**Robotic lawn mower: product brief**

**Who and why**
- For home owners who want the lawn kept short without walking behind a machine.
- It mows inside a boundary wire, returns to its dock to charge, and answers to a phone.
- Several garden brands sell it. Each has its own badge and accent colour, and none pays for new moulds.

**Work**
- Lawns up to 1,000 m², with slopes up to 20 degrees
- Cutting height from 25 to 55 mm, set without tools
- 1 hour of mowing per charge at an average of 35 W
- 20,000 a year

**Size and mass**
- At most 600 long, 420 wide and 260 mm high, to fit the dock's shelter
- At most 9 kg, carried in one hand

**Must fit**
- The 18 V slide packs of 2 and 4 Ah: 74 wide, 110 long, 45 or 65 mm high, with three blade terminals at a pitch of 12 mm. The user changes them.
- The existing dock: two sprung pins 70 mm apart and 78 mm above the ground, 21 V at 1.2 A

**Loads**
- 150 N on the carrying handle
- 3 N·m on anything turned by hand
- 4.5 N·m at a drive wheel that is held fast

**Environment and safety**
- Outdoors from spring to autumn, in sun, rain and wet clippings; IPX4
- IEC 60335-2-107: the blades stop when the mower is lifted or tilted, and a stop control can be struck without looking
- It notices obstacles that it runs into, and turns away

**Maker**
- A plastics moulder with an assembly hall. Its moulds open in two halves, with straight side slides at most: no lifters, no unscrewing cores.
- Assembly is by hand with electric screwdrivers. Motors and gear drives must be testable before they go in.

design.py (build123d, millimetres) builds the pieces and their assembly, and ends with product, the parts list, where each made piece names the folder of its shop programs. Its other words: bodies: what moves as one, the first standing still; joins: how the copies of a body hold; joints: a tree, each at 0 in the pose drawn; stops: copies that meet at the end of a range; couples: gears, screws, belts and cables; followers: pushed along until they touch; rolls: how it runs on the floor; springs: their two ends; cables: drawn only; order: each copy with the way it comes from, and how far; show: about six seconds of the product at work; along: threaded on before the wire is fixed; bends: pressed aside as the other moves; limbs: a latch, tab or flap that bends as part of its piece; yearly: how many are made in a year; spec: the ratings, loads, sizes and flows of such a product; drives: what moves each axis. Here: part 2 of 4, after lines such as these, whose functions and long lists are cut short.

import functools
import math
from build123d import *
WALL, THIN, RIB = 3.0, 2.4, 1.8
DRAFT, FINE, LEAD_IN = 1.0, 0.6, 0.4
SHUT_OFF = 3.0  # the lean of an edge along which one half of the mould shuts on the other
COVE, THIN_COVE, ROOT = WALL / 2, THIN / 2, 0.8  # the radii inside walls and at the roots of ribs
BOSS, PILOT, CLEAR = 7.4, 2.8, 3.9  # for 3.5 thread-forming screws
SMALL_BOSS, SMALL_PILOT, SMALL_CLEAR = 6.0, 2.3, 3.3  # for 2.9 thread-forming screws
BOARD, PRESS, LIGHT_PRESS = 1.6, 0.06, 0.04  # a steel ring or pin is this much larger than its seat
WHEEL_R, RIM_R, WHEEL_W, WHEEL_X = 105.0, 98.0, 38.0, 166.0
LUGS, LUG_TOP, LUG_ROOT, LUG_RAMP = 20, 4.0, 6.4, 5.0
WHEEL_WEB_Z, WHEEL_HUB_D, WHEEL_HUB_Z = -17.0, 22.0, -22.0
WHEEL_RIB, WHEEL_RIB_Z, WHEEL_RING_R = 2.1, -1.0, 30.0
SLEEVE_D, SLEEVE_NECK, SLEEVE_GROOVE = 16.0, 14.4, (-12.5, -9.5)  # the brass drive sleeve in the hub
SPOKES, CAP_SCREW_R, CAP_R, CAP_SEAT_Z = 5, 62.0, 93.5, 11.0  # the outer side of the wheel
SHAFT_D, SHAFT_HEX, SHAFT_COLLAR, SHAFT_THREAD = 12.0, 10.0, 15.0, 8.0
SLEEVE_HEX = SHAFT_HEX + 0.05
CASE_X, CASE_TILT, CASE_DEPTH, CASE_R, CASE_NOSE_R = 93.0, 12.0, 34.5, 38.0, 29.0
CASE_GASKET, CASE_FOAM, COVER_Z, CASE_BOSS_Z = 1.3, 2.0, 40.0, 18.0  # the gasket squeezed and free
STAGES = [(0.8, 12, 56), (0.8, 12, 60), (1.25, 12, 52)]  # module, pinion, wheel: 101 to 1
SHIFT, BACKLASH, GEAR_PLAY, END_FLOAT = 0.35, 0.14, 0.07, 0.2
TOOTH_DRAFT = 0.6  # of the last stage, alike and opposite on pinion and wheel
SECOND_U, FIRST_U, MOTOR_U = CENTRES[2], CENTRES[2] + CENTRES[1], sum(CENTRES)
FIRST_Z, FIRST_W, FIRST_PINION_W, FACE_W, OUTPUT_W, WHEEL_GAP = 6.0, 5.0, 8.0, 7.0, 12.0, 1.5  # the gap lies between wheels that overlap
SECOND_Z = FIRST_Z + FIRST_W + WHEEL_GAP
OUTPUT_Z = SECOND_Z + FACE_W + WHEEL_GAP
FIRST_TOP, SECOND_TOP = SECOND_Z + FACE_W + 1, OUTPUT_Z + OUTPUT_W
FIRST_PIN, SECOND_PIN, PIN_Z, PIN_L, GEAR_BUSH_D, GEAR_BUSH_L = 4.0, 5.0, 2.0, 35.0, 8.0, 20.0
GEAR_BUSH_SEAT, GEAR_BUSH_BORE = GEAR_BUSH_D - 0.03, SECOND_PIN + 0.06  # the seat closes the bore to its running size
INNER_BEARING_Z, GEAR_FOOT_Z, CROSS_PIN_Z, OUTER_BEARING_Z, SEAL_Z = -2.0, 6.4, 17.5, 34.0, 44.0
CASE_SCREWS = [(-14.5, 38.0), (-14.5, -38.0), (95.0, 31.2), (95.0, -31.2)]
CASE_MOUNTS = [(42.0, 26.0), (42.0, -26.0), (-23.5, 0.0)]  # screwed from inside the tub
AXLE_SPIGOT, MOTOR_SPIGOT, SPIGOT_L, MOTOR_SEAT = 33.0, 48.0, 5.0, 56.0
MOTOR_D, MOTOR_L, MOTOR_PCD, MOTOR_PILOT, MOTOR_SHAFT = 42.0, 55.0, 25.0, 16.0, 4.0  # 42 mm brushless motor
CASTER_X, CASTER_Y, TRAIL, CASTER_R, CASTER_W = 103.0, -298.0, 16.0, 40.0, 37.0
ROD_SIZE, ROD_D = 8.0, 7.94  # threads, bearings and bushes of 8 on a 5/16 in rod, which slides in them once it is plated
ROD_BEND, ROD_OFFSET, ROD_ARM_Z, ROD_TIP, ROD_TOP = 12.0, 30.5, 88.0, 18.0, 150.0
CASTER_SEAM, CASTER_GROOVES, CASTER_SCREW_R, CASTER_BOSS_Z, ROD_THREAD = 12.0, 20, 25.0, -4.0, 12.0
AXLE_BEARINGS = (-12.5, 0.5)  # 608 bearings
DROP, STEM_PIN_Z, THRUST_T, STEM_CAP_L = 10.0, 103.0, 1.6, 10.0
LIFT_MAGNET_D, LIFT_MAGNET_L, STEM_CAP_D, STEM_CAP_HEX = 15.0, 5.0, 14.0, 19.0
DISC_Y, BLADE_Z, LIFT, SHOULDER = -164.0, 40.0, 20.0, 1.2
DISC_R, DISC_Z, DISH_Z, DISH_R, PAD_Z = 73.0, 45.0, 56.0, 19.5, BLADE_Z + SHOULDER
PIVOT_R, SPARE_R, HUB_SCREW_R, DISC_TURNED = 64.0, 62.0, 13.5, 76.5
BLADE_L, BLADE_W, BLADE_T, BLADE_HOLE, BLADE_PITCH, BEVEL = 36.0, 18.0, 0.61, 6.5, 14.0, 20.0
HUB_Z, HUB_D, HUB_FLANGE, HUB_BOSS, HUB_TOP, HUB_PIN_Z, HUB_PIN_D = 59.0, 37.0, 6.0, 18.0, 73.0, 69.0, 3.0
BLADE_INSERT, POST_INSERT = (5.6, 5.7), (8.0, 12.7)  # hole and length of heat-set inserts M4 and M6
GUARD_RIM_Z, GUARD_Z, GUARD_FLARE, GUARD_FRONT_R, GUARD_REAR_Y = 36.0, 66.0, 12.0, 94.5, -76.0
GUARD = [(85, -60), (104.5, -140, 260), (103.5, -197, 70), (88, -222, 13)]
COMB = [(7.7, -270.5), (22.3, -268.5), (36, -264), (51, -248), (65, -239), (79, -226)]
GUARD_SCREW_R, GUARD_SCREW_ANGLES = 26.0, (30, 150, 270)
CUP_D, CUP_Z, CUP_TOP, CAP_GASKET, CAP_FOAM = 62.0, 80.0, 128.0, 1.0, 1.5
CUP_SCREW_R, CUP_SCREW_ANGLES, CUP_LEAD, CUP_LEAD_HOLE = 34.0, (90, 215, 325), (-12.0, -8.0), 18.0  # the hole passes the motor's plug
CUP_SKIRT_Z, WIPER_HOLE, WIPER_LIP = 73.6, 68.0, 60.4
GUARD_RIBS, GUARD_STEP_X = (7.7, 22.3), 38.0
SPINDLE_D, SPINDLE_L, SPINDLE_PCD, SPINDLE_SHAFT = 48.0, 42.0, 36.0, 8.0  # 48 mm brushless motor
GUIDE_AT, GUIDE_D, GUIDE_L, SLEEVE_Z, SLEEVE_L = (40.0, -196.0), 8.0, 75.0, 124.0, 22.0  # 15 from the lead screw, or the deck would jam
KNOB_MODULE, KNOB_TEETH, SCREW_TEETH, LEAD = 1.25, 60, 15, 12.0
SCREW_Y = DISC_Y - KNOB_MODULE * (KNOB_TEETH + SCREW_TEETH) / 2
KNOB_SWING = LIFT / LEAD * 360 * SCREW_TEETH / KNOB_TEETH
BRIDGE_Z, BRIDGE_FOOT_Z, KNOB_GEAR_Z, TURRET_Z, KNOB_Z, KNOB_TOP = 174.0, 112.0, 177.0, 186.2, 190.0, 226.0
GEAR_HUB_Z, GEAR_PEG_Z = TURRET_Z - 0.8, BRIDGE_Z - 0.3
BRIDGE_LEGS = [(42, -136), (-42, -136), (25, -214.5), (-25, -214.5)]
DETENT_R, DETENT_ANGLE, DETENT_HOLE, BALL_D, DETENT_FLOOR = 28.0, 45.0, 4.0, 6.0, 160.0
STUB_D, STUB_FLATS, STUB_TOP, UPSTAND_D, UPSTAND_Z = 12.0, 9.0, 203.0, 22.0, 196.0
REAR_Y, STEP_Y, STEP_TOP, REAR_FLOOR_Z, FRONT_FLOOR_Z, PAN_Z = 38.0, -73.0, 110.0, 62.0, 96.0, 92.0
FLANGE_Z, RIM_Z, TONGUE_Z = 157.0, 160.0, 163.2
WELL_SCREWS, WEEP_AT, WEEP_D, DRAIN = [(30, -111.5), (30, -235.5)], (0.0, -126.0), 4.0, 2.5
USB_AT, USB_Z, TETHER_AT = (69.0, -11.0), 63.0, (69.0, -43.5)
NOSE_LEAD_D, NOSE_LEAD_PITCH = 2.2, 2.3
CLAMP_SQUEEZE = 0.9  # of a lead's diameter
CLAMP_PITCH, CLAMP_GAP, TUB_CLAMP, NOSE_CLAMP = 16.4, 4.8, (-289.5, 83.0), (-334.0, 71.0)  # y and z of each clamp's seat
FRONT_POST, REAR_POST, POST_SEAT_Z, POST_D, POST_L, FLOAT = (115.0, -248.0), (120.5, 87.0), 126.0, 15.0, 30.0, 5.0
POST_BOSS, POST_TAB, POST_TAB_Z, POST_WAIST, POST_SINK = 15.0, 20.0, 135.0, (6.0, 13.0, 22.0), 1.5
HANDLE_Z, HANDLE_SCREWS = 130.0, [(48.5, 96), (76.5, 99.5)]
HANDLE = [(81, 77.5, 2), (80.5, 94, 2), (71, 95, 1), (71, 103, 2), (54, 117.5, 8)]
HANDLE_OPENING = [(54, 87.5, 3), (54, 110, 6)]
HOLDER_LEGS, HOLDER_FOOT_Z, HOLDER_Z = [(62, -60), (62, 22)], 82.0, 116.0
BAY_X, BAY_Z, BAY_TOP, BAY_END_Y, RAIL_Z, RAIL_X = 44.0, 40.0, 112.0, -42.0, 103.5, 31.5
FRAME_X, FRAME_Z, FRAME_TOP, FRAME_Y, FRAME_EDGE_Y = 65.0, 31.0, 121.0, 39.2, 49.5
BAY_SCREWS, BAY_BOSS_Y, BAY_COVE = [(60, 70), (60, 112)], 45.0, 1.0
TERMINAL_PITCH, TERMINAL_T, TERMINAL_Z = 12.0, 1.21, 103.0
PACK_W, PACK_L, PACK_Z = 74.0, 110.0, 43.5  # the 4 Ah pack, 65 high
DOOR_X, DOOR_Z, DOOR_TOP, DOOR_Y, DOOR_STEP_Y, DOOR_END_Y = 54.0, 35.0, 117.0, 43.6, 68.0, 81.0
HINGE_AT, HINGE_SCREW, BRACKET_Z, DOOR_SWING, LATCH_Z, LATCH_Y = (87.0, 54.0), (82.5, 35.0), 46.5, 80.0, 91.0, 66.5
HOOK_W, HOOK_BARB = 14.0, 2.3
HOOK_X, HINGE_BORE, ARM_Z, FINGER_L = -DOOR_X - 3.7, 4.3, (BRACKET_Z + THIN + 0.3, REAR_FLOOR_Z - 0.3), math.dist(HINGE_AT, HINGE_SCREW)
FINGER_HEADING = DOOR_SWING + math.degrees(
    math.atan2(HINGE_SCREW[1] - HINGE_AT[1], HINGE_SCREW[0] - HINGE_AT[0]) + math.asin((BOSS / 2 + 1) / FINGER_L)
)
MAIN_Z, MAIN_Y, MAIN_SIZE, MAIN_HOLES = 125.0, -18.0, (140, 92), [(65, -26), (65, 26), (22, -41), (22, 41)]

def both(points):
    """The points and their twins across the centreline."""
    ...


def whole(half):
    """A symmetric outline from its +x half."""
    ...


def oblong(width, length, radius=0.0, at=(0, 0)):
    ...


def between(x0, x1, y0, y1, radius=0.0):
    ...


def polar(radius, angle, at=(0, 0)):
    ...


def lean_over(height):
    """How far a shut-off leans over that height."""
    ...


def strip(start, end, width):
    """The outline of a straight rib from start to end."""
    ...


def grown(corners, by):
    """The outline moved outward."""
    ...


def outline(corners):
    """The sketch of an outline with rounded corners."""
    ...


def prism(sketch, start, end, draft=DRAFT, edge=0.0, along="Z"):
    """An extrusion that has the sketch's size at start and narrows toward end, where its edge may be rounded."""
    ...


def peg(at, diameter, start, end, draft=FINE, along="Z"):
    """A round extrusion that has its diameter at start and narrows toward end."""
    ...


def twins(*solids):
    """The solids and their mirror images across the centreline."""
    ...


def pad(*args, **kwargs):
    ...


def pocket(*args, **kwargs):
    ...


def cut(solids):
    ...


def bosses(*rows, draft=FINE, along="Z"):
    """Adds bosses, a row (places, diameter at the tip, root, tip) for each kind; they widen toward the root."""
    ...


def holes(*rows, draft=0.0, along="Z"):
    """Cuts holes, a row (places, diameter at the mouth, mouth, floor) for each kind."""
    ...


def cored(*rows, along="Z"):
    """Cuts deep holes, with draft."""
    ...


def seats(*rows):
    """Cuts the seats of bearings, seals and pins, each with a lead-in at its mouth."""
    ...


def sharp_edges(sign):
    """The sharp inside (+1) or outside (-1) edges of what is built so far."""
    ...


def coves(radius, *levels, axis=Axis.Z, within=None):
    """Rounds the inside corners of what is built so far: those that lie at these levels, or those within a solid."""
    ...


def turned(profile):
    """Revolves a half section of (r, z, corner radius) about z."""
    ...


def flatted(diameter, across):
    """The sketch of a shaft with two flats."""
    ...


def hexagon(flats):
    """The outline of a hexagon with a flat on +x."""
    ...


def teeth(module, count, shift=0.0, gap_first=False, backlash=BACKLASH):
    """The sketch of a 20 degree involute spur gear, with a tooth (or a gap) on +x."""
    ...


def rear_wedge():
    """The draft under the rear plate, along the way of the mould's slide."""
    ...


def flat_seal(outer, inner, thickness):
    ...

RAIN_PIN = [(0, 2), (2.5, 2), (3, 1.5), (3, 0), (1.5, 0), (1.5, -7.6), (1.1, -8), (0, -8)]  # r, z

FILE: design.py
def make_rain_pin():
    with BuildPart() as pin:
        add(turned(RAIN_PIN))
    return pin.part


def holder_bosses():
    return [(x, MAIN_Y + y) for x, y in both(MAIN_HOLES)]


def make_board_holder():
    top = HOLDER_Z + THIN
    with BuildPart() as holder:
        pad(between(-72, 72, -68, 30, 7), HOLDER_Z, top, 0)
        add(prism(between(-72, 72, -68, 30, 7), top, top + 4) - prism(between(-70, 70, -66, 28, 5), top, top + 4, -DRAFT))
        bosses((both(HOLDER_LEGS), 12, HOLDER_Z + 1, HOLDER_FOOT_Z), (holder_bosses(), SMALL_BOSS, top - 1, MAIN_Z))
        holes((both(HOLDER_LEGS), 8.2, HOLDER_FOOT_Z + THIN, top), draft=-FINE)
        holes((both(HOLDER_LEGS), CLEAR, HOLDER_FOOT_Z, top))
        cored((holder_bosses(), SMALL_PILOT, MAIN_Z, HOLDER_Z))
        cut([prism(oblong(40, 56, 8, (x, MAIN_Y)), HOLDER_Z, top, 0) for x in (-27, 27)])
    return holder.part


def make_handle():
    body, opening, ear = whole(HANDLE), whole(HANDLE_OPENING), FLANGE_Z - THIN
    with BuildPart() as handle:
        pad(body, HANDLE_Z, FLANGE_Z, -1.5)
        pocket(opening, HANDLE_Z, FLANGE_Z, 1.5)
        cut(prism(grown(body, -2.2), HANDLE_Z + THIN, FLANGE_Z, -1.5) - prism(grown(opening, 2.2), HANDLE_Z + THIN, FLANGE_Z, 1.5))
        coves(THIN_COVE, HANDLE_Z + THIN)
        (inner_x, inner_y), (outer_x, outer_y) = HANDLE_SCREWS
        add(
            twins(
                prism(between(inner_x - 5.5, 54.5, 87, inner_y + 5.5, 1), ear, FLANGE_Z, 0),
                prism(between(70.5, outer_x + 4.5, 93.5, outer_y + 4.5, 1), ear, FLANGE_Z, 0),
            )
        )
        holes((both(HANDLE_SCREWS), CLEAR, ear, FLANGE_Z))
        add(twins(prism(between(56.5, 80, HANDLE[0][1] + 4.5, HANDLE[0][1] + 6.3, 0.8), HANDLE_Z + 1, HANDLE_Z - 1.2, 0)))  # a bead across each end
        cut(rear_wedge())
    return handle.part


def over_post_tab(x0):
    """The way down to a post holder's tab; it widens upward."""
    return prism(between(x0, 60, -6, 6), POST_TAB_Z + THIN, 200, -SHUT_OFF)


def make_post_holder():
    """The cup of a rear shell post; its tab lies on +x."""
    bottom, plan = POST_SEAT_Z - WALL, oblong(23.4, 23.4, 3)
    with BuildPart() as holder:
        pad(plan, bottom, FLANGE_Z, -4)
        pad([(10, -6), (POST_TAB + 6, -6, 6), (POST_TAB + 6, 6, 6), (10, 6)], POST_TAB_Z, POST_TAB_Z + THIN, 0)
        rim_x = 11.7 + (FLANGE_Z - bottom) * math.tan(math.radians(4))
        add(prism([(10, POST_TAB_Z), (rim_x + 0.25, POST_TAB_Z), (rim_x, FLANGE_Z), (10, FLANGE_Z)], -9, 9, 0, along="Y") & over_post_tab(0))
        pocket(oblong(23.4 - 2 * THIN, 23.4 - 2 * THIN, 1.5), POST_SEAT_Z, FLANGE_Z, -4)
        coves(THIN_COVE, POST_SEAT_Z)
        holes(
            ([(0, 0)], 6.4, bottom, POST_SEAT_Z),
            ([(POST_TAB, 0)], CLEAR, POST_TAB_Z, POST_TAB_Z + THIN),
            ([(-7.2, 7.2), (-7.2, -7.2)], DRAIN, bottom, POST_SEAT_Z),  # drains
        )
        add(tube(16.4, 13.4, bottom - 1.5, bottom))  # a collar round the screw's head
    return holder.part


def make_cable_clamp():
    with BuildPart() as clamp:
        with BuildSketch():
            SlotOverall(24.5, 9)
        extrude(amount=-THIN)
        pad(oblong(9.6, THIN), 0, CLAMP_GAP - CLAMP_SQUEEZE * NOSE_LEAD_D, 0)  # grips the leads
        holes((both([(CLAMP_PITCH / 2, 0)]), SMALL_CLEAR, 0, -THIN))
    return clamp.part


def make_usb_cap():
    x, y = USB_AT
    face = REAR_FLOOR_Z - 1.5
    with BuildPart() as cap:
        pad(oblong(15, 29, 5, USB_AT), USB_Z, face, 0, edge=0.6)
        pad(between(x - 4.5, x + 4.5, y + 10, y + 21.5, 1.5), REAR_FLOOR_Z, face, 0)
        pad(between(x - 2.5, x + 2.5, TETHER_AT[1], y - 10), REAR_FLOOR_Z, face, 0)
        add(peg(TETHER_AT, 11, REAR_FLOOR_Z, face, 0))
        pad(oblong(7.6, 15.2, 1.3, USB_AT), USB_Z, USB_Z + 2.4, 0)
        pocket(oblong(4, 11.6, 1, USB_AT), USB_Z + 2.4, USB_Z, 0)
        holes(([TETHER_AT], CLEAR, face, USB_Z))
    return cap.part


# ---------------------------------------------------------------- battery bay


def bay_section(grow=0.0):
    return grown(between(-BAY_X, BAY_X, BAY_Z, BAY_TOP, 4), grow)


def door_section(grow=0.0):
    return grown(between(-DOOR_X, DOOR_X, DOOR_Z, DOOR_TOP, 6), grow)


def hook_taper(x0, x1, end):
    """The sides of the door's hook, and of the steel that forms its barb through the window under it."""
    return prism(between(x0, x1, LATCH_Z - HOOK_W / 2, LATCH_Z + HOOK_W / 2), FRAME_Y, end, SHUT_OFF, along="Y")


def under_barb(x0):
    return hook_taper(HOOK_X - 5, HOOK_X + HOOK_BARB + 0.1 + lean_over(LATCH_Y - FRAME_Y), LATCH_Y) & prism(between(x0, 0, 0, LATCH_Y), 0, FRAME_TOP, 0)

def make_battery_bay():
    frame, plate, end = between(-FRAME_X, FRAME_X, FRAME_Z, FRAME_TOP, 6), FRAME_Y + THIN, BAY_END_Y + THIN
    terminals = [(k * TERMINAL_PITCH, TERMINAL_Z) for k in (-1, 0, 1)]
    with BuildPart() as bay:
        pad(frame, FRAME_Y, BAY_BOSS_Y, along="Y")
        pad(grown(frame, -0.5), BAY_BOSS_Y, FRAME_EDGE_Y, edge=0.6, along="Y")
        pocket(grown(frame, -2.05), FRAME_EDGE_Y, plate, along="Y")
        pad(bay_section(), FRAME_Y, BAY_END_Y, 0.5, edge=BAY_COVE + 2, along="Y")
        pocket(bay_section(-2), plate, end, 0.5, along="Y")
        coves(BAY_COVE, FRAME_Y, plate, end, axis=Axis.Y)

        # The rails and terminal slots of a 20 V slide pack
        add(twins(prism(between(RAIL_X, BAY_X - 0.9, RAIL_Z - 3.2, RAIL_Z), end, FRAME_Y - 4, 0.5, along="Y")))
        coves(ROOT, within=prism(bay_section(), FRAME_Y - 10, end + 10, 0, along="Y"))
        pocket(between(-RAIL_X - 4, RAIL_X + 4, RAIL_Z, RAIL_Z + 2), end, end + 2, -0.5, along="Y")  # the pack's head reaches the end wall
        add([prism(oblong(4.6, 9, 1, at), BAY_END_Y + 1, BAY_END_Y - 4, along="Y") for at in terminals])
        cut([prism(oblong(TERMINAL_T, 5, 0, at), end, BAY_END_Y - 4, 0, along="Y") for at in terminals])

        # Four screws hold the frame on the tub
        bosses((both(BAY_SCREWS), 9.6, plate - 1, BAY_BOSS_Y + THIN), along="Y")
        holes((both(BAY_SCREWS), SMALL_BOSS + 0.3, BAY_BOSS_Y, FRAME_Y), draft=-DRAFT, along="Y")
        holes((both(BAY_SCREWS), SMALL_CLEAR, FRAME_Y, FRAME_EDGE_Y), along="Y")

        # The hook that keeps the door shut
        hook = [
            (HOOK_X, plate - 1), (HOOK_X, plate), (HOOK_X + 0.25, LATCH_Y), (HOOK_X + HOOK_BARB, LATCH_Y), (HOOK_X + HOOK_BARB, LATCH_Y + 0.8),
            (HOOK_X - 0.6, LATCH_Y + 6), (HOOK_X - 1.7, LATCH_Y + 6), (HOOK_X - 2.3, plate - 1),
        ]
        add(prism(hook, LATCH_Z - 8, LATCH_Z + 8, 0) & hook_taper(HOOK_X - 10, HOOK_X + 10, LATCH_Y + 7))
        cut(under_barb(HOOK_X) & prism(frame, FRAME_Y, plate, 0, along="Y"))
    return bay.part


def make_bay_gasket():
    return flat_seal(bay_section(4.2), bay_section(0.8), 1.5)


def make_door_seal():
    return flat_seal(door_section(0.3), door_section(-5), 3)


def make_door():
    x, y = HINGE_AT
    low, high = ARM_Z
    nose = lambda wall: prism(
        grown([(-60, DOOR_Y - 9), (-60, DOOR_END_Y), (40, DOOR_END_Y, 3 + 2 * wall), (62, DOOR_END_Y - 17), (62, DOOR_Y - 9)], -wall), 20, 130, 0,
    )
    with BuildPart() as nose_room:
        add(prism(door_section(-2 - THIN), DOOR_STEP_Y - 1, DOOR_END_Y, 3, along="Y") & nose(THIN))
        fillet([edge for edge in sharp_edges(-1) if edge.center().Y > DOOR_STEP_Y], THIN_COVE)
    with BuildPart() as door:
        pad(door_section(), DOOR_Y, DOOR_STEP_Y, along="Y")
        pad(door_section(-1.2), DOOR_STEP_Y, DOOR_STEP_Y + 4, along="Y")
        add(prism(door_section(-2), DOOR_STEP_Y, DOOR_END_Y, 3, along="Y") & nose(0))
        cut([prism(door_section(-THIN), DOOR_Y, DOOR_STEP_Y - 1, along="Y"), nose_room.part])

        # Two ribs keep the pack on its terminals; two more take the hook
        add(twins(prism(between(19, 20.8, 50, 100), DOOR_END_Y - 1, BAY_END_Y + THIN + PACK_L + 0.6, along="Y")))
        coves(ROOT, DOOR_END_Y - THIN, axis=Axis.Y)
        for z in (LATCH_Z - 3, LATCH_Z + 3):
            pad(between(HOOK_X + 0.6, -DOOR_X + 1.8, z - 1.4, z + 1.4), DOOR_Y, LATCH_Y - 0.2, FINE, along="Y")

        # The hinge arm is a channel that opens toward the tub; its finger ends the swing
        plan = [
            (DOOR_X - 2, FRAME_EDGE_Y + 0.6), (x - 12, FRAME_EDGE_Y + 0.6), (x + 4.5, y - 4.5, 4), (x + 4.5, y + 4.5, 4),
            (DOOR_X - 2, DOOR_STEP_Y),
        ]
        hollow = [(DOOR_X, y - 9), (x - 4.5, y - 9), (x - 4.5, y + 4), (DOOR_X, DOOR_STEP_Y - 3)]
        add(prism(plan, low, high, 0) & prism(between(DOOR_X - 1.5, x + 9, low, high), y - 5, DOOR_END_Y, FINE, along="Y"))
        channel = prism(hollow, low, high, 0) & prism(between(DOOR_X + 0.6, x - 5, low + 2.6, high - 2.6), y - 6, DOOR_END_Y, along="Y")
        cut(channel.fillet(THIN_COVE, [edge for edge in channel.edges() if edge.center().Y > y - 5.9]))
        root, tip = polar(3, FINGER_HEADING, HINGE_AT), polar(FINGER_L, FINGER_HEADING, HINGE_AT)
        pad(strip(root, tip, 2.8), low + 0.2, low + 8, 0)
        add(
            prism(
                [root, tip, polar(1.2, FINGER_HEADING + 90, tip), (x + 1, y + 4.4), (x + 1, y + 2.5)], low, high, 0,
            ) & prism(between(x, x + 25, low + 0.4, low + 7.8), y - 4, y + 5, FINE, along="Y")
        )
        cored(([HINGE_AT], HINGE_BORE, low, high))
    return door.part


def make_hinge_bracket():
    top = BRACKET_Z + THIN
    with BuildPart() as bracket:
        pad(
            [(68.5, 42, 1), (75.5, 42), (75.5, 30.5, 1.5), (89.5, 30.5, 1.5), (89.5, 40.5), (98, 40.5, 1), (98, 54, 3), (89, 62.5, 3), (68.5, 63, 1)],
            BRACKET_Z,
            top,
            0,
        )
        add(peg(HINGE_AT, 9, BRACKET_Z, BRACKET_Z - 3, 5))
        holes(([HINGE_AT], 4.1, top, BRACKET_Z - 1.2), ([HINGE_SCREW], SMALL_CLEAR, BRACKET_Z, top))
    return bracket.part


# The flat of a battery terminal, with its shoulder at x = 0: a blade, and a shank with an eye for its lead
TERMINAL, TERMINAL_EYE = [
    (0, -4.5, 0.6), (16, -4.5, 2), (16, 4.5, 2), (0, 4.5, 0.6), (0, 2.52), (-14, 2.52, 0.8), (-14, -2.52, 0.8), (0, -2.52),
], (-10.5, 0)


def terminal_blank():
    with BuildPart() as blank:
        extrude(outline(TERMINAL), TERMINAL_T)
        holes(([TERMINAL_EYE], 1.6, 0, TERMINAL_T))
    return blank.part


def make_terminal():
    """A lug is staked out of each edge behind the bay's wall, so the pack can't draw the terminal with it."""
    wall, edge = -THIN - 4, TERMINAL[4][1]
    with BuildPart() as terminal:
        add(terminal_blank())
        for side in (1, -1):
            pad([(wall, side * 2), (wall, side * (edge + 0.7)), (wall - 1.2, side * edge), (wall - 1.2, side * 2)], 0, TERMINAL_T, 0)
            pocket([(wall - 1.2, side * edge), (wall - 1.4, side * (edge - 0.7)), (wall - 2.4, side * edge)], 0, TERMINAL_T, 0)
    return terminal.part


# ---------------------------------------------------------------- wheel drives


def case_plan(grow=0.0):
    """The sketch of the long gear case."""
    lean = math.degrees(math.acos((CASE_R - CASE_NOSE_R) / MOTOR_U))
    rear = [polar(CASE_R + grow, angle) for angle in (lean, 180, -lean)]
    front = [polar(CASE_NOSE_R + grow, angle, (MOTOR_U, 0)) for angle in (-lean, 0, lean)]
    with BuildSketch() as plan:
        with BuildLine():
            ThreePointArc(*rear)
            Line(rear[2], front[0])
            ThreePointArc(*front)
            Line(front[2], rear[0])
        make_face()
    return plan.face()


def case_room(start, end):
    return prism(case_plan(-2.6), start, end, FINE)


def motor_screws():
    return [polar(MOTOR_PCD / 2, angle, (MOTOR_U, 0)) for angle in (45, 135, 225, 315)]


@functools.cache
def make_gear_case():
    first, second, motor = (FIRST_U, 0), (SECOND_U, 0), (MOTOR_U, 0)
    with BuildPart() as case:
        pad(case_plan(), CASE_DEPTH, 0, FINE, edge=1.2)
        cut(case_room(CASE_DEPTH, THIN))
        bosses((CASE_SCREWS, 8, CASE_DEPTH, CASE_BOSS_Z))
        cut(case_room(CASE_DEPTH, THIN))
        cored((CASE_SCREWS, SMALL_PILOT, CASE_DEPTH, CASE_BOSS_Z + 2))

        # Seats for the inner bearing, the dowels and the motor
        add([peg((0, 0), AXLE_SPIGOT, 0, -SPIGOT_L), peg((0, 0), AXLE_SPIGOT, THIN, INNER_BEARING_Z + 8), peg(motor, MOTOR_SPIGOT, 0, -SPIGOT_L)])
        holes(([(0, 0)], 23, INNER_BEARING_Z, INNER_BEARING_Z - 1))
        coves(THIN_COVE, THIN)
        holes(([motor], MOTOR_D + 0.6, 0, -SPIGOT_L), draft=-FINE)
        bosses(([first], 8.4, THIN, FIRST_Z - END_FLOAT), ([second], 10, THIN, SECOND_Z - END_FLOAT))
        seats(
            ([(0, 0)], 28, INNER_BEARING_Z + 8, INNER_BEARING_Z),
            ([first], FIRST_PIN - LIGHT_PRESS, FIRST_Z - END_FLOAT, PIN_Z),
            ([second], SECOND_PIN - LIGHT_PRESS, SECOND_Z - END_FLOAT, PIN_Z),
        )
        holes(([motor], MOTOR_PILOT + 0.1, 0, THIN), (motor_screws(), 3.4, 0, THIN))
        cored(([second], SECOND_PIN + 0.4, SECOND_Z, PIN_Z + 7))

        # Blind bosses for the three screws that hold the finished, greased drive on the tub
        bosses((CASE_MOUNTS, 8, 1, -SPIGOT_L), (CASE_MOUNTS, BOSS - 0.4, THIN - 1, FIRST_Z + 0.5))
        cored((CASE_MOUNTS, PILOT + 0.1, -SPIGOT_L, FIRST_Z - 1.5))
    return case.part


@functools.cache
def make_gear_cover():
    rim, inside = CASE_DEPTH + CASE_GASKET, COVER_Z - THIN
    first, second = (FIRST_U, 0), (SECOND_U, 0)
    with BuildPart() as cover:
        pad(case_plan(), rim, COVER_Z, 3, edge=1.5)
        bosses((CASE_SCREWS, 7.8, rim, COVER_Z - 1))
        pocket(case_plan(-2.6), rim, inside, 0)
        add([peg(at, 8, rim, COVER_Z - 1.5, 0) for at in CASE_SCREWS])
        add([peg(at, 7.6, rim, CASE_DEPTH, 0) - prism(case_plan(0.6), rim, 0, 0) for at in CASE_SCREWS])  # lands that set the gasket's squeeze
        holes((CASE_SCREWS, 6, COVER_Z - 1, COVER_Z), (CASE_SCREWS, SMALL_CLEAR, CASE_DEPTH, COVER_Z))

        # A lip that enters the case, and seats for bearing, seal and dowels
        add(prism(case_plan(-2.8), inside, CASE_DEPTH - 1.5, 0) - prism(case_plan(-4), inside, CASE_DEPTH - 2, 0))
        add([peg((0, 0), 33, inside + 1, OUTER_BEARING_Z), peg((0, 0), 33, COVER_Z - 1, SEAL_Z), peg((0, 0), 27.6, SEAL_Z, SEAL_Z + 5)])
        seats(([(0, 0)], 28, OUTER_BEARING_Z, OUTER_BEARING_Z + 8), ([(0, 0)], 22, SEAL_Z + 5, SEAL_Z))
        holes(([(0, 0)], 19, OUTER_BEARING_Z, SEAL_Z))
        for at, pin, top in ((first, FIRST_PIN, FIRST_TOP), (second, SECOND_PIN, SECOND_TOP)):
            bosses(([at], 2 * pin, inside + 1, top + END_FLOAT))
            seats(([at], pin + 0.1, top + END_FLOAT, PIN_Z + PIN_L + 0.5))
        cored(([first], FIRST_PIN + 0.5, FIRST_TOP, PIN_Z + PIN_L - 6))
    return cover.part


def make_case_gasket():
    with BuildPart() as gasket:
        extrude(case_plan(0.4), CASE_FOAM)
        extrude(case_plan(-2.8), CASE_FOAM, mode=Mode.SUBTRACT)
    return gasket.part


def cluster_gear(stage, face, pinion_face, pinion_draft, bore):
    """The wheel of one stage, recessed between hub and rim, with the pinion of the next."""
    (module, _, count), (next_module, next_count, _) = STAGES[stage], STAGES[stage + 1]
    with BuildPart() as gear:
        extrude(teeth(module, count, -SHIFT, gap_first=True), face)
        rim, hub = module * (count / 2 - 1.25 - SHIFT) - 2.2, next_module * next_count / 2 - 0.4
        cut([turned([(hub, 0), (rim, 0), (rim - 0.2, face - WALL), (hub + 0.2, face - WALL)])])
        pad(teeth(next_module, next_count, SHIFT), face, face + pinion_face, pinion_draft)
        holes(([(0, 0)], bore, 0, face + pinion_face))
    return gear.part


@functools.cache
def make_first_gear(bore=FIRST_PIN + GEAR_PLAY):
    """It runs on its dowel in a straight, reamed bore; a collar on the pinion meets the cover's boss."""
    pinion_top, length = FIRST_W + FIRST_PINION_W, FIRST_TOP - FIRST_Z
    with BuildPart() as gear:
        add(cluster_gear(0, FIRST_W, FIRST_PINION_W, 0, bore))
        add(peg((0, 0), FIRST_PIN + 3, pinion_top, length, 5))
        holes(([(0, 0)], bore, pinion_top, length))
    return gear.part


@functools.cache
def make_second_gear(bore=GEAR_BUSH_SEAT):
    """It runs on a bronze bush, pressed into its reamed bore."""
    return cluster_gear(1, FACE_W, WHEEL_GAP + OUTPUT_W, TOOTH_DRAFT, bore)


@functools.cache
def make_output_gear(bore=SHAFT_D + GEAR_PLAY):
    """Its teeth thicken as those of its pinion thin, so they bear across the whole face: 18 MPa at their roots at the rated torque."""
    module, _, count = STAGES[2]
    rim, web, hub_top = module * (count / 2 - 1.25 - SHIFT) - 3, OUTPUT_Z + WALL, OUTER_BEARING_Z - 2
    with BuildPart() as gear:
        pad(teeth(module, count, -SHIFT, gap_first=True), OUTPUT_Z, SECOND_TOP, -TOOTH_DRAFT)
        holes(([(0, 0)], 2 * rim, SECOND_TOP, web), draft=DRAFT)
        add([prism(strip(polar(8, angle), polar(rim + 1, angle), 2.2), web - 1, hub_top - 0.5) for angle in range(0, 360, 60)])
        add([peg((0, 0), 20, OUTPUT_Z, CROSS_PIN_Z - 4), peg((0, 0), 18.2, web - 1, hub_top)])
        coves(THIN_COVE, OUTPUT_Z, web)
        add(peg((0, 0), 16.8, CROSS_PIN_Z - 4, GEAR_FOOT_Z))  # bears on the inner bearing's ring, and so holds the shaft inward
        pocket(oblong(24, 3.96), CROSS_PIN_Z + 2, GEAR_FOOT_Z, -FINE)
        holes(([(0, 0)], bore, GEAR_FOOT_Z, hub_top))
    return gear.part


def make_motor_pinion():
    module, count, _ = STAGES[0]
    with BuildPart() as pinion:
        extrude(teeth(module, count, SHIFT), FACE_W + 1)
        seats(([(0, 0)], MOTOR_SHAFT - 0.01, 0, FACE_W + 1))
    return pinion.part


SHAFT_SEAT_Z = WHEEL_X + WHEEL_HUB_Z - CASE_X
SHAFT_NUT_Z = WHEEL_X - CASE_X
SHAFT_SHOULDER_Z = SHAFT_NUT_Z - 0.5  # short of the washer, so the nut clamps the wheel's brass sleeve
SHAFT_END_Z = SHAFT_NUT_Z + 13
SHAFT_PROFILE = [  # r, z
    (SHAFT_D / 2 - 0.5, INNER_BEARING_Z),
    (SHAFT_D / 2, INNER_BEARING_Z + 0.5),
    (SHAFT_D / 2, OUTER_BEARING_Z - 2),
    (SHAFT_COLLAR / 2, OUTER_BEARING_Z - 2),
    (SHAFT_COLLAR / 2, OUTER_BEARING_Z), (SHAFT_D / 2, OUTER_BEARING_Z), (SHAFT_D / 2, SHAFT_SHOULDER_Z - 0.5),
    (SHAFT_D / 2 - 0.5, SHAFT_SHOULDER_Z), (3.1, SHAFT_SHOULDER_Z),
    (3.1, SHAFT_NUT_Z + 1.5), (SHAFT_THREAD / 2, SHAFT_NUT_Z + 1.5), (SHAFT_THREAD / 2, SHAFT_END_Z - 0.9), (3.1, SHAFT_END_Z),
]


def make_wheel_shaft():
    with BuildPart() as shaft:
        with BuildSketch(Plane.XZ):
            Polygon((0, INNER_BEARING_Z), *SHAFT_PROFILE, (0, SHAFT_END_Z), align=None)
        revolve(axis=Axis.Z)
        cut(tube(SHAFT_COLLAR, 0, SHAFT_SEAT_Z, SHAFT_NUT_Z) - prism(hexagon(SHAFT_HEX), SHAFT_SEAT_Z, SHAFT_NUT_Z, 0))
        holes(([(0, CROSS_PIN_Z)], 4, -SHAFT_D, SHAFT_D), along="X")
    return shaft.part


def sleeve_blank():
    """The outside of the drive sleeve: a groove and a knurl key it in the wheel; the knurl is drawn plain"""
    with BuildPart() as blank:
        add(tube(SLEEVE_D, 0, WHEEL_HUB_Z, 0))
        cut(tube(SLEEVE_D + 1, SLEEVE_NECK, *SLEEVE_GROOVE))
    return blank.part


def make_wheel_sleeve():
    with BuildPart() as sleeve:
        add(sleeve_blank())
        pocket(hexagon(SLEEVE_HEX), WHEEL_HUB_Z, 0, 0)
    return sleeve.part


def lug():
    """One lug of the outer row, on +x: it runs out in a ramp just past the middle of the tread."""
    half = WHEEL_W / 2
    with BuildPart() as one:
        section = [(RIM_R - 1.5, -LUG_ROOT / 2 - 0.2), (WHEEL_R, -LUG_TOP / 2, 0.6), (WHEEL_R, LUG_TOP / 2, 0.6), (RIM_R - 1.5, LUG_ROOT / 2 + 0.2)]
        pad(section, 0, half, FINE)
        pad(section, 0, -LUG_RAMP - 1, FINE)
        side = [(RIM_R - 2, -LUG_RAMP - 1), (RIM_R, -LUG_RAMP), (WHEEL_R + 1, 0.5), (WHEEL_R + 1, half - 3), (WHEEL_R - 3, half), (RIM_R - 2, half)]
        add(prism(side, -9, 9, 0, along="Y"), mode=Mode.INTERSECT)
    return one.part


def cap_screws():
    return [polar(CAP_SCREW_R, k * 360 / SPOKES) for k in range(SPOKES)]


@functools.cache
def make_wheel():
    half, inner, web = WHEEL_W / 2, RIM_R - WALL, WHEEL_WEB_Z + WALL
    hub, boss = WHEEL_HUB_D - 0.2, BOSS + 2 * (CAP_SEAT_Z - WHEEL_RIB_Z) * math.tan(math.radians(FINE))
    outer_lug = lug()
    with BuildSketch() as cells:  # between hub, ring, ribs and cap bosses
        Circle(inner - 0.2)
        Circle(WHEEL_RING_R + WHEEL_RIB / 2, mode=Mode.SUBTRACT)
        Circle(WHEEL_RING_R - WHEEL_RIB / 2)
        Circle(hub / 2, mode=Mode.SUBTRACT)
        with PolarLocations(0, SPOKES):
            Rectangle(2 * RIM_R, WHEEL_RIB, mode=Mode.SUBTRACT)
        with Locations(*cap_screws()):
            Circle(boss / 2, mode=Mode.SUBTRACT)
        fillet(cells.vertices(), COVE + 0.3)
    with BuildPart() as wheel:
        add(
            turned([
                (0, WHEEL_WEB_Z), (inner - 0.4, WHEEL_WEB_Z), (inner - 0.3, -half), (RIM_R - 0.4, -half), (RIM_R, 0), (RIM_R - 0.4, half),
                (inner + 0.1, half), (inner - 0.2, WHEEL_RIB_Z), (0, WHEEL_RIB_Z),
            ])
        )
        add(peg((0, 0), WHEEL_HUB_D, WHEEL_WEB_Z + 1, WHEEL_HUB_Z))
        coves(THIN_COVE, WHEEL_WEB_Z)
        add(peg((0, 0), hub, WHEEL_RIB_Z, 0))
        bosses((cap_screws(), BOSS, WHEEL_RIB_Z, CAP_SEAT_Z))
        cut([prism(cell, WHEEL_RIB_Z, web, FINE, edge=THIN_COVE) for cell in cells.faces()])
        cored((cap_screws(), PILOT, CAP_SEAT_Z, web))
        cut(sleeve_blank())
        with PolarLocations(0, LUGS):
            add(outer_lug)
        with PolarLocations(0, LUGS, start_angle=180 / LUGS):
            add(outer_lug.mirror(Plane.XY))
    return wheel.part


@functools.cache
def make_hub_cap():
    face, back = WHEEL_W / 2 - 0.5, WHEEL_W / 2 - 0.5 - THIN
    window = [(*polar(36, 36), 5), (*polar(83, 16), 6), (*polar(85, 36), 60), (*polar(83, 56), 6)]
    with BuildPart() as cap:
        add(turned([(0, face), (CAP_R - 0.3, face, 2), (CAP_R, CAP_SEAT_Z - 2), (CAP_R - 2, CAP_SEAT_Z - 2), (CAP_R - 2.4, back, THIN_COVE), (0, back)]))
        with PolarLocations(0, SPOKES):
            pad(grown(window, THIN), back + 0.5, face - 6 - THIN, 15, edge=THIN)
        coves(THIN_COVE, back)
        with PolarLocations(0, SPOKES):
            pocket(window, face, face - 6, 15, edge=THIN_COVE)
        bosses((cap_screws(), 11.4, back + 1, CAP_SEAT_Z))
        holes((cap_screws(), 7.6, face, CAP_SEAT_Z + THIN), draft=DRAFT)
        holes((cap_screws(), CLEAR, CAP_SEAT_Z, face))
        cut(turned([(23, face), (25, face), (24.7, face - 0.8), (23.3, face - 0.8)]))
    return cap.part


# ---------------------------------------------------------------- casters


def rod_corners():
    """The corners of the caster rod's centre line, from the tip of the axle to the top of the stem."""
    return [(ROD_TIP, TRAIL, CASTER_R), (-ROD_OFFSET, TRAIL, CASTER_R), (-ROD_OFFSET, 0, ROD_ARM_Z), (0, 0, ROD_ARM_Z), (0, 0, ROD_TOP)]


def make_caster_rod():
    with BuildPart() as rod:
        with BuildLine() as path:
            FilletPolyline(*rod_corners(), radius=ROD_BEND)
        with BuildSketch(Plane(rod_corners()[0], z_dir=(-1, 0, 0))):
            Circle(ROD_D / 2)
        sweep(path=path.line)
        holes(([(0, STEM_PIN_Z)], 2, -ROD_D, ROD_D), along="X")
        lean = Vector(0, -TRAIL, ROD_ARM_Z - CASTER_R).normalized()
        cut(Solid.make_cylinder(1, 2 * ROD_D, Plane(Vector(AXLE_BEARINGS[0] - 1, TRAIL, CASTER_R) - lean * ROD_D, z_dir=lean)))
    return rod.part


def stem_cap_moulding():
    shoulder = ROD_TOP - THIN
    with BuildPart() as cap:
        add(peg((0, 0), STEM_CAP_D, shoulder, ROD_TOP - STEM_CAP_L))
        pad(hexagon(STEM_CAP_HEX), shoulder, ROD_TOP + LIFT_MAGNET_L, FINE)
        cored(([(0, 0)], LIFT_MAGNET_D + 0.3, ROD_TOP + LIFT_MAGNET_L, ROD_TOP), ([(0, 0)], ROD_SIZE - 1.6, ROD_TOP, ROD_TOP - STEM_CAP_L))
    return cap.part


def make_stem_cap():
    """Screwed on until the stem is flush with the magnet's seat; it lands on the upper bush when the caster hangs."""
    with BuildPart() as cap:
        add(stem_cap_moulding())
        holes(([(0, 0)], ROD_SIZE, ROD_TOP, ROD_TOP - STEM_CAP_L))
    return cap.part


def caster_screws():
    return [polar(CASTER_SCREW_R, angle) for angle in (90, 210, 330)]


@functools.cache
def make_caster_wheel():
    """The axle is the z axis; the rod enters from -z."""
    half, (near, far) = CASTER_W / 2, AXLE_BEARINGS
    with BuildPart() as wheel:
        with BuildSketch(Plane.XZ):
            with BuildLine():
                crown = ThreePointArc((CASTER_R - 1, CASTER_SEAM), (CASTER_R, 0), (CASTER_R - 1, -CASTER_SEAM))
                step = Line(crown @ 1, (CASTER_R - 1.4, -CASTER_SEAM))
                shoulder = TangentArc(step @ 1, (CASTER_R - 6.5, -half), tangent=(-0.04, -1))
                Polyline(
                    shoulder @ 1, (18, -half), (11.8, near - 2), (11, near + 1.4), (10.95, near + 7), (9.9, near + 7), (9.5, 0), (9.7, far),
                    (10.95, far), (11, far + 5.6), (11.5, far + 7), (13.4, far + 7), (13.7, near - 0.6), (19.2, -half + THIN),
                    (CASTER_R - 7, -half + THIN), (CASTER_R - 4, -half + 6), (CASTER_R - 3.4, CASTER_SEAM), crown @ 0,
                )
            make_face()
        revolve(axis=Axis.Z)
        coves(WALL, near - 0.6, -half + THIN, -half + 6)
        floor, inside = CASTER_R - 0.5, turned([
            (12, 5), (12, near - 1), (19, -half + 1.5), (CASTER_R - 6.5, -half + 1.5), (CASTER_R - 3, -half + 6), (CASTER_R - 3, 5),
        ])
        with PolarLocations(0, CASTER_GROOVES):
            cut([prism([(floor, -0.7), (floor + 1.8, -2.6), (floor + 1.8, 2.6), (floor, 0.7)], 0, end, -FINE) for end in (CASTER_SEAM, -CASTER_SEAM)])
        bosses((caster_screws(), SMALL_BOSS - 0.4, -half + 1, CASTER_BOSS_Z))
        add([prism(strip(polar(12.6, angle), polar(CASTER_R - 2.6, angle), RIB), -half, 4, FINE) & inside for angle in range(0, 360, 60)])
        cored((caster_screws(), SMALL_PILOT, CASTER_BOSS_Z, -half + THIN))
    return wheel.part


@functools.cache
def make_caster_cap():
    half, dome = CASTER_W / 2, ROD_TIP + 1
    with BuildPart() as cap:
        add(
            turned([
                (0, dome + 2), (11, dome + 2, 3), (17, half, 3), (CASTER_R - 1.5, half, 4), (CASTER_R - 1.1, CASTER_SEAM + 0.3),
                (CASTER_R - 3.6, CASTER_SEAM + 0.3), (CASTER_R - 3.6, CASTER_SEAM - 2), (CASTER_R - 5, CASTER_SEAM - 2),
                (CASTER_R - 5.2, half - 2.2, 1), (16, half - 2.2), (10.2, dome), (0, dome),
            ])
        )
        bosses((caster_screws(), 9.4, half - 1, CASTER_BOSS_Z))
        cored((caster_screws(), 6.6, half, CASTER_BOSS_Z + THIN))
        holes((caster_screws(), SMALL_CLEAR, CASTER_BOSS_Z, half))
    return cap.part


# ---------------------------------------------------------------- cutting deck


def around(radius, start=0, at=(0, 0)):
    """Three places at even steps."""
    return [polar(radius, start + angle, at) for angle in (0, 120, 240)]


@functools.cache
def make_disc():
    with BuildPart() as disc:
        with BuildSketch(Plane.XZ):
            with BuildLine():
                under = Spline((DISH_R + 1, DISH_Z - 1.2), (27, DISH_Z - 3.2), (38, DISC_Z + 2.4), (52, DISC_Z), tangents=[(1, -0.12), (1, 0)])
                over = Spline(
                    (52, DISC_Z + WALL), (39, DISC_Z + 5.4), (28, DISH_Z - 0.2), (DISH_R + 1, DISH_Z + WALL - 0.3),
                    tangents=[(-1, 0), (-1, 0.3)],
                )
                Polyline(
                    under @ 1, (66.3, DISC_Z), (66.8, DISC_Z - 1.2), (68, DISC_Z - 1.2), (DISC_R, DISC_Z + 1.4), (DISC_R, DISC_Z + WALL),
                    over @ 0,
                )
                Polyline(over @ 1, (DISH_R, DISH_Z + WALL), (0, DISH_Z + WALL), (0, DISH_Z), (DISH_R, DISH_Z), under @ 0)
            make_face()
        revolve(axis=Axis.Z)

        # A cored pad with a threaded insert for each blade
        with BuildSketch(mode=Mode.PRIVATE) as seat:
            SlotArc(Edge.make_three_point_arc(*(polar(SPARE_R, angle) for angle in (-12, 0, 12))), 13)
        with BuildSketch(mode=Mode.PRIVATE) as hollow:
            SlotArc(Edge.make_three_point_arc(*(polar(SPARE_R, angle) for angle in (-12, 0, 12))), 7.4)
        with PolarLocations(0, 3):
            pad(seat.face(), DISC_Z + 1, PAD_Z, 8)
        with PolarLocations(0, 3):
            pocket(hollow.face(), DISC_Z + WALL + 0.5, PAD_Z + WALL, 3)
        bosses((around(PIVOT_R), 11, PAD_Z + 1, DISC_Z + 4))
        seats((around(PIVOT_R), BLADE_INSERT[0], PAD_Z, DISC_Z + 4))

        # Spare holes with their rims, the round badge, and the holes for the hub
        with PolarLocations(0, 3, start_angle=60):
            add(
                prism(
                    between(SPARE_R - 8, 67.4, -8, 8)[:2] + [(SPARE_R - 8, 8, 7.9), (SPARE_R - 8, -8, 7.9)], DISC_Z + 0.5, DISC_Z - 1.2, 0,
                ) & peg((0, 0), 135, DISC_Z + 1, PAD_Z, 0)
            )
        holes((around(SPARE_R, 60), 12.5, DISC_Z - 1.2, DISC_Z + 0.5), draft=30)
        holes(
            (around(SPARE_R, 60), 8.5, PAD_Z, DISH_Z),
            ([polar(55, -33)], 14, PAD_Z, DISC_Z + 0.6),
            (around(HUB_SCREW_R), 4.4, DISH_Z, HUB_Z),
            (around(HUB_SCREW_R, 60), 4.3, DISH_Z, HUB_Z),
        )
    return disc.part


def make_blade():
    """Its pivot is the origin; both long edges cut."""
    run = BLADE_T / math.tan(math.radians(BEVEL))
    with BuildPart() as blade:
        with BuildSketch(Plane.YZ.offset(BLADE_PITCH / 2)):
            Polygon((-BLADE_W / 2, BLADE_T), (-BLADE_W / 2 + run, 0), (BLADE_W / 2 - run, 0), (BLADE_W / 2, BLADE_T), align=None)
        extrude(amount=BLADE_L / 2, both=True)
        holes(([(0, 0), (BLADE_PITCH, 0)], BLADE_HOLE, 0, BLADE_T))
    return blade.part


BLADE_SCREW = [(0, 2.4), (3.9, 2.4), (4.4, 1.9), (4.4, 0), (3.05, 0), (3.05, -SHOULDER), (2, -SHOULDER), (2, -7.6), (1.6, -8), (0, -8)]  # r, z
RELIEF_D, RELIEF_Z = 3.1, -SHOULDER - 1.2
CROSS = [
    (x * i, y * j)
    for i, j, run in ((1, 1, 1), (-1, 1, -1), (-1, -1, 1), (1, -1, -1))
    for x, y in [(2.3, 0.55), (0.9, 0.55), (0.55, 0.9), (0.55, 2.3)][::run]
]


def make_blade_screw():
    """An M4 screw with a shoulder on which the blade swings."""
    with BuildPart() as screw:
        add(turned(BLADE_SCREW))
        cut(tube(5, RELIEF_D, RELIEF_Z, -SHOULDER))
        pocket(CROSS, 2.4, 0.4, 0)
    return screw.part


def disc_hub_casting():
    with BuildPart() as hub:
        add([peg((0, 0), HUB_D, HUB_Z, HUB_Z + HUB_FLANGE, 2), peg((0, 0), HUB_BOSS + 0.6, HUB_Z + HUB_FLANGE, HUB_TOP, 2)])
        fillet([e for e in hub.edges().filter_by(GeomType.CIRCLE) if abs(e.radius - HUB_BOSS / 2 - 0.3) < 0.01], 1)
        add([peg(at, 4.1, HUB_Z, DISH_Z + 0.4, 3) for at in around(HUB_SCREW_R, 60)])
        holes(([(0, 0)], SPINDLE_SHAFT - 0.8, HUB_Z, HUB_TOP), draft=2)
    return hub.part


def make_disc_hub():
    """A coiled pin right through boss and shaft sets its height, carries the torque and keeps it on."""
    with BuildPart() as hub:
        add(disc_hub_casting())
        holes(([(0, 0)], SPINDLE_SHAFT, HUB_Z, HUB_TOP), (around(HUB_SCREW_R), 4, HUB_Z, HUB_Z + HUB_FLANGE))
        holes(([(0, HUB_PIN_Z)], HUB_PIN_D, -HUB_BOSS, HUB_BOSS), along="X")
    return hub.part


def guard_body(wall=0.0):
    """The flared tray: its room, or with a wall its outside."""
    start, flare = GUARD_RIM_Z - (not wall), math.tan(math.radians(GUARD_FLARE)) * (not wall)
    return prism(grown(whole(GUARD), wall + flare), start, GUARD_Z + wall, GUARD_FLARE, edge=2.5 + wall).fuse(
        turned([(0, start), (GUARD_FRONT_R + wall + flare, start), (GUARD_FRONT_R + wall - (GUARD_Z + wall - GUARD_RIM_Z) * math.tan(math.radians(GUARD_FLARE)), GUARD_Z + wall, 2.5 + wall), (0, GUARD_Z + wall)]).moved(Pos(Y=DISC_Y)))


def guard_screws():
    return [polar(GUARD_SCREW_R, angle, (0, DISC_Y)) for angle in GUARD_SCREW_ANGLES]


def behind_guard():
    """What lies behind the guard's open, leaning rear edge."""
    return prism(
        [(GUARD_REAR_Y - 8, GUARD_RIM_Z - 32), (GUARD_REAR_Y + 8, GUARD_RIM_Z + 96), (60, GUARD_RIM_Z + 96), (60, GUARD_RIM_Z - 32)], -200,
        200, 0, along="X",
    )

@functools.cache
def make_guard():
    rim, top = GUARD_RIM_Z + THIN, GUARD_Z + THIN
    with BuildPart() as guard:
        add(guard_body(THIN))
        add(prism(grown(whole(GUARD), 4.6), GUARD_RIM_Z, rim, 0) & prism(between(-120, 120, -223, 0), GUARD_RIM_Z, rim, 0))
        add(twins(prism([(100, -214), (104.5, -214), (111, -205), (111, -128), (100, -128)], GUARD_RIM_Z + 1, rim + 1, 0)))
        add(twins(prism(between(109, 111, -205, -109), GUARD_RIM_Z + 1, 54)))

        # The comb, and a bar that ties its long teeth
        for x, tip in COMB:
            root = DISC_Y - math.sqrt((GUARD_FRONT_R - 9) ** 2 - x * x)
            side = [(tip, GUARD_RIM_Z), (tip + 0.4, GUARD_RIM_Z + 7), (root - 6, GUARD_Z - 4), (root + 5, GUARD_Z - 4), (root + 5, GUARD_RIM_Z)]
            add(twins(prism(side, x - 3, x + 3, 0, along="X") & prism(between(x - 1.7, x + 1.7, tip - 2, root + 7), GUARD_RIM_Z, GUARD_Z)))
        add(twins(prism(strip((COMB[0][0], -263.5), (COMB[1][0], -262.5), 2.4), GUARD_RIM_Z + 1, rim + 1.5, 0)))
        cut(guard_body())
        cut(behind_guard())

        # Inside the front wall: a relief across its middle, with four ribs
        ahead = lambda x0, x1, start, end, draft: prism(between(x0, x1, DISC_Y - 120, DISC_Y), start, end, draft)
        cone = lambda radius, end, draft: peg((0, DISC_Y), 2 * radius, GUARD_RIM_Z, end, draft)
        cut(ahead(-GUARD_STEP_X, GUARD_STEP_X, GUARD_RIM_Z, GUARD_Z, DRAFT) & cone(GUARD_FRONT_R + 1, GUARD_RIM_Z + 10, GUARD_FLARE + 8))
        for x in GUARD_RIBS:
            rib = ahead(x - 0.7, x + 0.7, GUARD_RIM_Z + 1, GUARD_RIM_Z + 12, -0.5) & cone(GUARD_FRONT_R + 1.5, GUARD_Z, GUARD_FLARE)
            add(twins(rib - cone(GUARD_FRONT_R - 2, GUARD_Z, 2)))

        # A collar round the motor cup
        add(peg((0, DISC_Y), CUP_D + 3, top - 1, top + 5) - peg((0, DISC_Y), CUP_D - 1, top - 1, top + 5, -FINE))
        holes(([(0, DISC_Y)], HUB_D + 3, GUARD_Z, top), (guard_screws(), CLEAR, GUARD_Z, top))
    return guard.part


def cup_screws():
    return [polar(CUP_SCREW_R, angle, (0, DISC_Y)) for angle in CUP_SCREW_ANGLES]


def spindle_screws():
    return around(SPINDLE_PCD / 2, 90, (0, DISC_Y))


def nut_screws():
    return both([(8, SCREW_Y)])


@functools.cache
def make_motor_cup():
    centre, plate, floor = (0, DISC_Y), CUP_TOP - THIN, CUP_Z + WALL
    (x, y), guides, low = GUIDE_AT, both([GUIDE_AT]), CUP_TOP - 7.5
    with BuildPart() as cup:
        add(peg(centre, CUP_D, plate, CUP_SKIRT_Z))
        cored(([centre], CUP_D - 2 * THIN - 1, CUP_SKIRT_Z, CUP_Z))  # the skirt stays in the wiper at the highest cut
        coves(THIN_COVE, CUP_Z)
        pad(
            whole([
                (6, DISC_Y + 38, 4), (27, DISC_Y + 25, 10), (35, DISC_Y - 6, 10), (x + 9, y + 11, 8), (x + 9, y - 10.5, 7),
                (13, y - 10.5, 2), (13, SCREW_Y - 9, 6),
            ]),
            plate,
            CUP_TOP,
            0,
        )
        coves(THIN_COVE, plate)
        bosses(
            (guides, 13.4, plate + 1, SLEEVE_Z),
            (guides, 13.4, plate + 1, SLEEVE_Z + SLEEVE_L),
            (cup_screws() + nut_screws(), SMALL_BOSS - 0.4, plate + 1, low),
        )
        add([prism(strip(polar(29, angle, centre), polar(36, angle, centre), 2), plate + 1, low) for angle in (262, 278)])
        add(twins(*(prism(strip(a, b, 2), plate + 1, low) for a, b in (((28.5, -172), (x + 6, y + 8)), ((17, -188), (x - 5, y - 8.5))))))
        add([prism(strip(polar(29, angle, centre), polar(CUP_SCREW_R, angle, centre), 4.6), plate + 1, low) for angle in CUP_SCREW_ANGLES])
        bosses((guard_screws(), BOSS, CUP_Z + 1, GUARD_Z + THIN), ([centre], 20.6, CUP_Z + 1, CUP_Z - 5))
        holes(([centre], CUP_D - 2 * THIN, CUP_TOP, floor), draft=FINE)
        coves(THIN_COVE, floor, CUP_TOP)
        seats(([centre], 16, CUP_Z - 5, floor))
        holes(
            ([(0, SCREW_Y)], 10.3, low, CUP_TOP),
            (cup_screws() + nut_screws(), SMALL_PILOT, low, CUP_TOP),
            (spindle_screws(), 4.4, CUP_Z, floor),
        )
        cored((guard_screws(), PILOT, GUARD_Z + THIN, CUP_Z + 0.5))

        # One sleeve is round; the other is slotted across, for the scatter of three mouldings
        with BuildSketch(mode=Mode.PRIVATE) as slot:
            with Locations(guides[1]):
                SlotCenterToCenter(0.8, GUIDE_D + 0.2)
        for end in (SLEEVE_Z, SLEEVE_Z + SLEEVE_L):
            cut([peg(GUIDE_AT, GUIDE_D + 0.2, CUP_TOP, end, -0.5), prism(slot.face(), CUP_TOP, end, -0.5)])
    return cup.part


def make_cup_cap():
    centre, under = (0, DISC_Y), CUP_TOP + CAP_GASKET
    with BuildPart() as cap:
        with BuildSketch(Plane.XY.offset(under)):
            with Locations(centre):
                Circle(CUP_D / 2 + 1)
            with Locations(*cup_screws()):
                Circle(4)
        extrude(amount=THIN)
        add(peg(centre, CUP_D - 2 * THIN - 0.4, under, CUP_TOP - 2, 0) - peg(centre, CUP_D - 2 * THIN - 3.6, under, CUP_TOP - 2, 0))
        add([peg(at, 7.6, under, CUP_TOP, 0) - peg(centre, CUP_D + 2, under, 0, 0) for at in cup_screws()])  # lands that set the gasket's squeeze
        holes(
            (cup_screws(), SMALL_CLEAR, CUP_TOP, under + THIN),
            ([(CUP_LEAD[0], DISC_Y + CUP_LEAD[1])], CUP_LEAD_HOLE, under, under + THIN),
        )
    return cap.part


def make_cup_wiper():
    """It sits on the edge of the hole in the tub's floor; its lip scrapes the motor cup and shuts the well."""
    hole, lip, under, over = WIPER_HOLE / 2, WIPER_LIP / 2, FRONT_FLOOR_Z, FRONT_FLOOR_Z + WALL
    with BuildPart() as wiper:
        add(
            turned([
                (lip, under - 1.2), (hole + 1.5, under - 1.2), (hole + 1.5, under), (hole, under), (hole, over), (hole + 1.5, over),
                (hole + 1.5, over + 1.2), (hole - 1.8, over + 1.2), (hole - 2, under + 0.6), (lip, under - 0.4),
            ])
        )
    return wiper.part


def make_cup_gasket():
    with BuildPart() as gasket:
        with BuildSketch():
            Circle(CUP_D / 2 + 0.9)
            Circle(CUP_D / 2 - THIN + 0.2, mode=Mode.SUBTRACT)
        extrude(amount=CAP_FOAM)
    return gasket.part


# ---------------------------------------------------------------- height gear


def detent_at():
    return polar(DETENT_R, DETENT_ANGLE, (0, DISC_Y))


@functools.cache
def make_bridge():
    top, guides = BRIDGE_Z + THIN, both([GUIDE_AT])
    with BuildPart() as bridge:
        pad(whole([(49, -129, 7), (49, -204, 7), (31, -221.5, 6)]), BRIDGE_Z, top, 0)
        bosses((BRIDGE_LEGS, 11.6, BRIDGE_Z + 1, BRIDGE_FOOT_Z), draft=0.5)
        bosses(
            (guides, 12.6, BRIDGE_Z + 1, SLEEVE_Z + SLEEVE_L + LIFT),
            ([detent_at()], 9.6, BRIDGE_Z + 1, DETENT_FLOOR - 2),
            ([(0, SCREW_Y)], 10.4, BRIDGE_Z + 1, BRIDGE_Z - 4),
        )
        add([peg((0, DISC_Y), 17, top, KNOB_GEAR_Z, 0), peg((0, DISC_Y), 12, KNOB_GEAR_Z, KNOB_GEAR_Z + 6, 0)])
        holes(([(0, DISC_Y)], 7.6, BRIDGE_Z, KNOB_GEAR_Z + 6), draft=-FINE)
        holes((BRIDGE_LEGS, 8, BRIDGE_FOOT_Z + THIN, top), draft=-0.5)
        holes((BRIDGE_LEGS, CLEAR, BRIDGE_FOOT_Z, top))
        seats((guides, GUIDE_D + 0.2, SLEEVE_Z + SLEEVE_L + LIFT, BRIDGE_Z + 0.5), ([(0, SCREW_Y)], 6.3, BRIDGE_Z - 4, top))
        cored(([detent_at()], BALL_D + 0.5, top, DETENT_FLOOR))
    return bridge.part


@functools.cache
def make_knob_gear():
    top, rim = KNOB_GEAR_Z + FACE_W, KNOB_MODULE * (KNOB_TEETH / 2 - 1.25) - THIN
    with BuildPart() as gear:
        add(prism(teeth(KNOB_MODULE, KNOB_TEETH, backlash=0.25), KNOB_GEAR_Z, top, 0))
        holes(([(0, 0)], 2 * rim, top, KNOB_GEAR_Z + THIN), draft=2)
        add([peg((0, 0), 17, KNOB_GEAR_Z + 1, GEAR_HUB_Z), peg((0, 0), STUB_D, top, KNOB_Z - 0.5)])
        pad(flatted(STUB_D - 0.2, STUB_FLATS), KNOB_Z - 0.5, STUB_TOP, FINE)
        holes(
            ([(0, 0)], 12.25, KNOB_GEAR_Z, KNOB_GEAR_Z + 6.4),
            ([polar(DETENT_R, DETENT_ANGLE + k * KNOB_SWING / 2) for k in range(-2, 3)], DETENT_HOLE, KNOB_GEAR_Z, top),
        )
        add(peg((0, 0), 7.3, top, GEAR_PEG_Z))  # takes the screw that keeps the gear down on its detent
        cored(*(([(0, 0)], PILOT, mouth, (GEAR_PEG_Z + STUB_TOP) / 2) for mouth in (GEAR_PEG_Z, STUB_TOP)))
    return gear.part


def make_screw_pinion():
    under, top = KNOB_GEAR_Z - 0.4, KNOB_GEAR_Z + FACE_W
    with BuildPart() as pinion:
        pad(teeth(KNOB_MODULE, SCREW_TEETH, backlash=0.25), under, top, 0)
        add(peg((0, 0), 11, top, GEAR_HUB_Z, 10))
        cut(turned([(4.4, under), (6.4, under), (6.25, top - 2), (4.55, top - 2)]))
        pocket(flatted(6.3, 4.8), under, GEAR_HUB_Z, FINE)
    return pinion.part


def make_knob():
    flutes = [(*polar(26.5 if k % 2 else 31.5, k * 22.5), 7 if k % 2 else 6) for k in range(16)]
    roof = KNOB_TOP - THIN
    with BuildPart() as knob:
        pad(flutes, KNOB_Z, KNOB_TOP - 1, 2, edge=2)
        pad([(-1.6, -9), (0, -23), (1.6, -9)], KNOB_TOP - 1.5, KNOB_TOP, 0)
        pocket(grown(flutes, -THIN), KNOB_Z, roof - 1, 2)
        bosses(([(0, 0)], 16, roof, KNOB_Z + 0.5))
        coves(THIN_COVE, roof - 1)
        pocket(flatted(STUB_D, STUB_FLATS + 0.2), KNOB_Z, STUB_TOP, FINE)
        pocket(oblong(2.8, 10.4, 1), STUB_TOP, STUB_TOP + 0.4, 0)  # clears the gear's gate mark
        cored(([(0, 0)], 11.6, KNOB_TOP, STUB_TOP + THIN))
        coves(ROOT, STUB_TOP + THIN)
        holes(([(0, 0)], CLEAR, KNOB_Z, KNOB_TOP))
    return knob.part
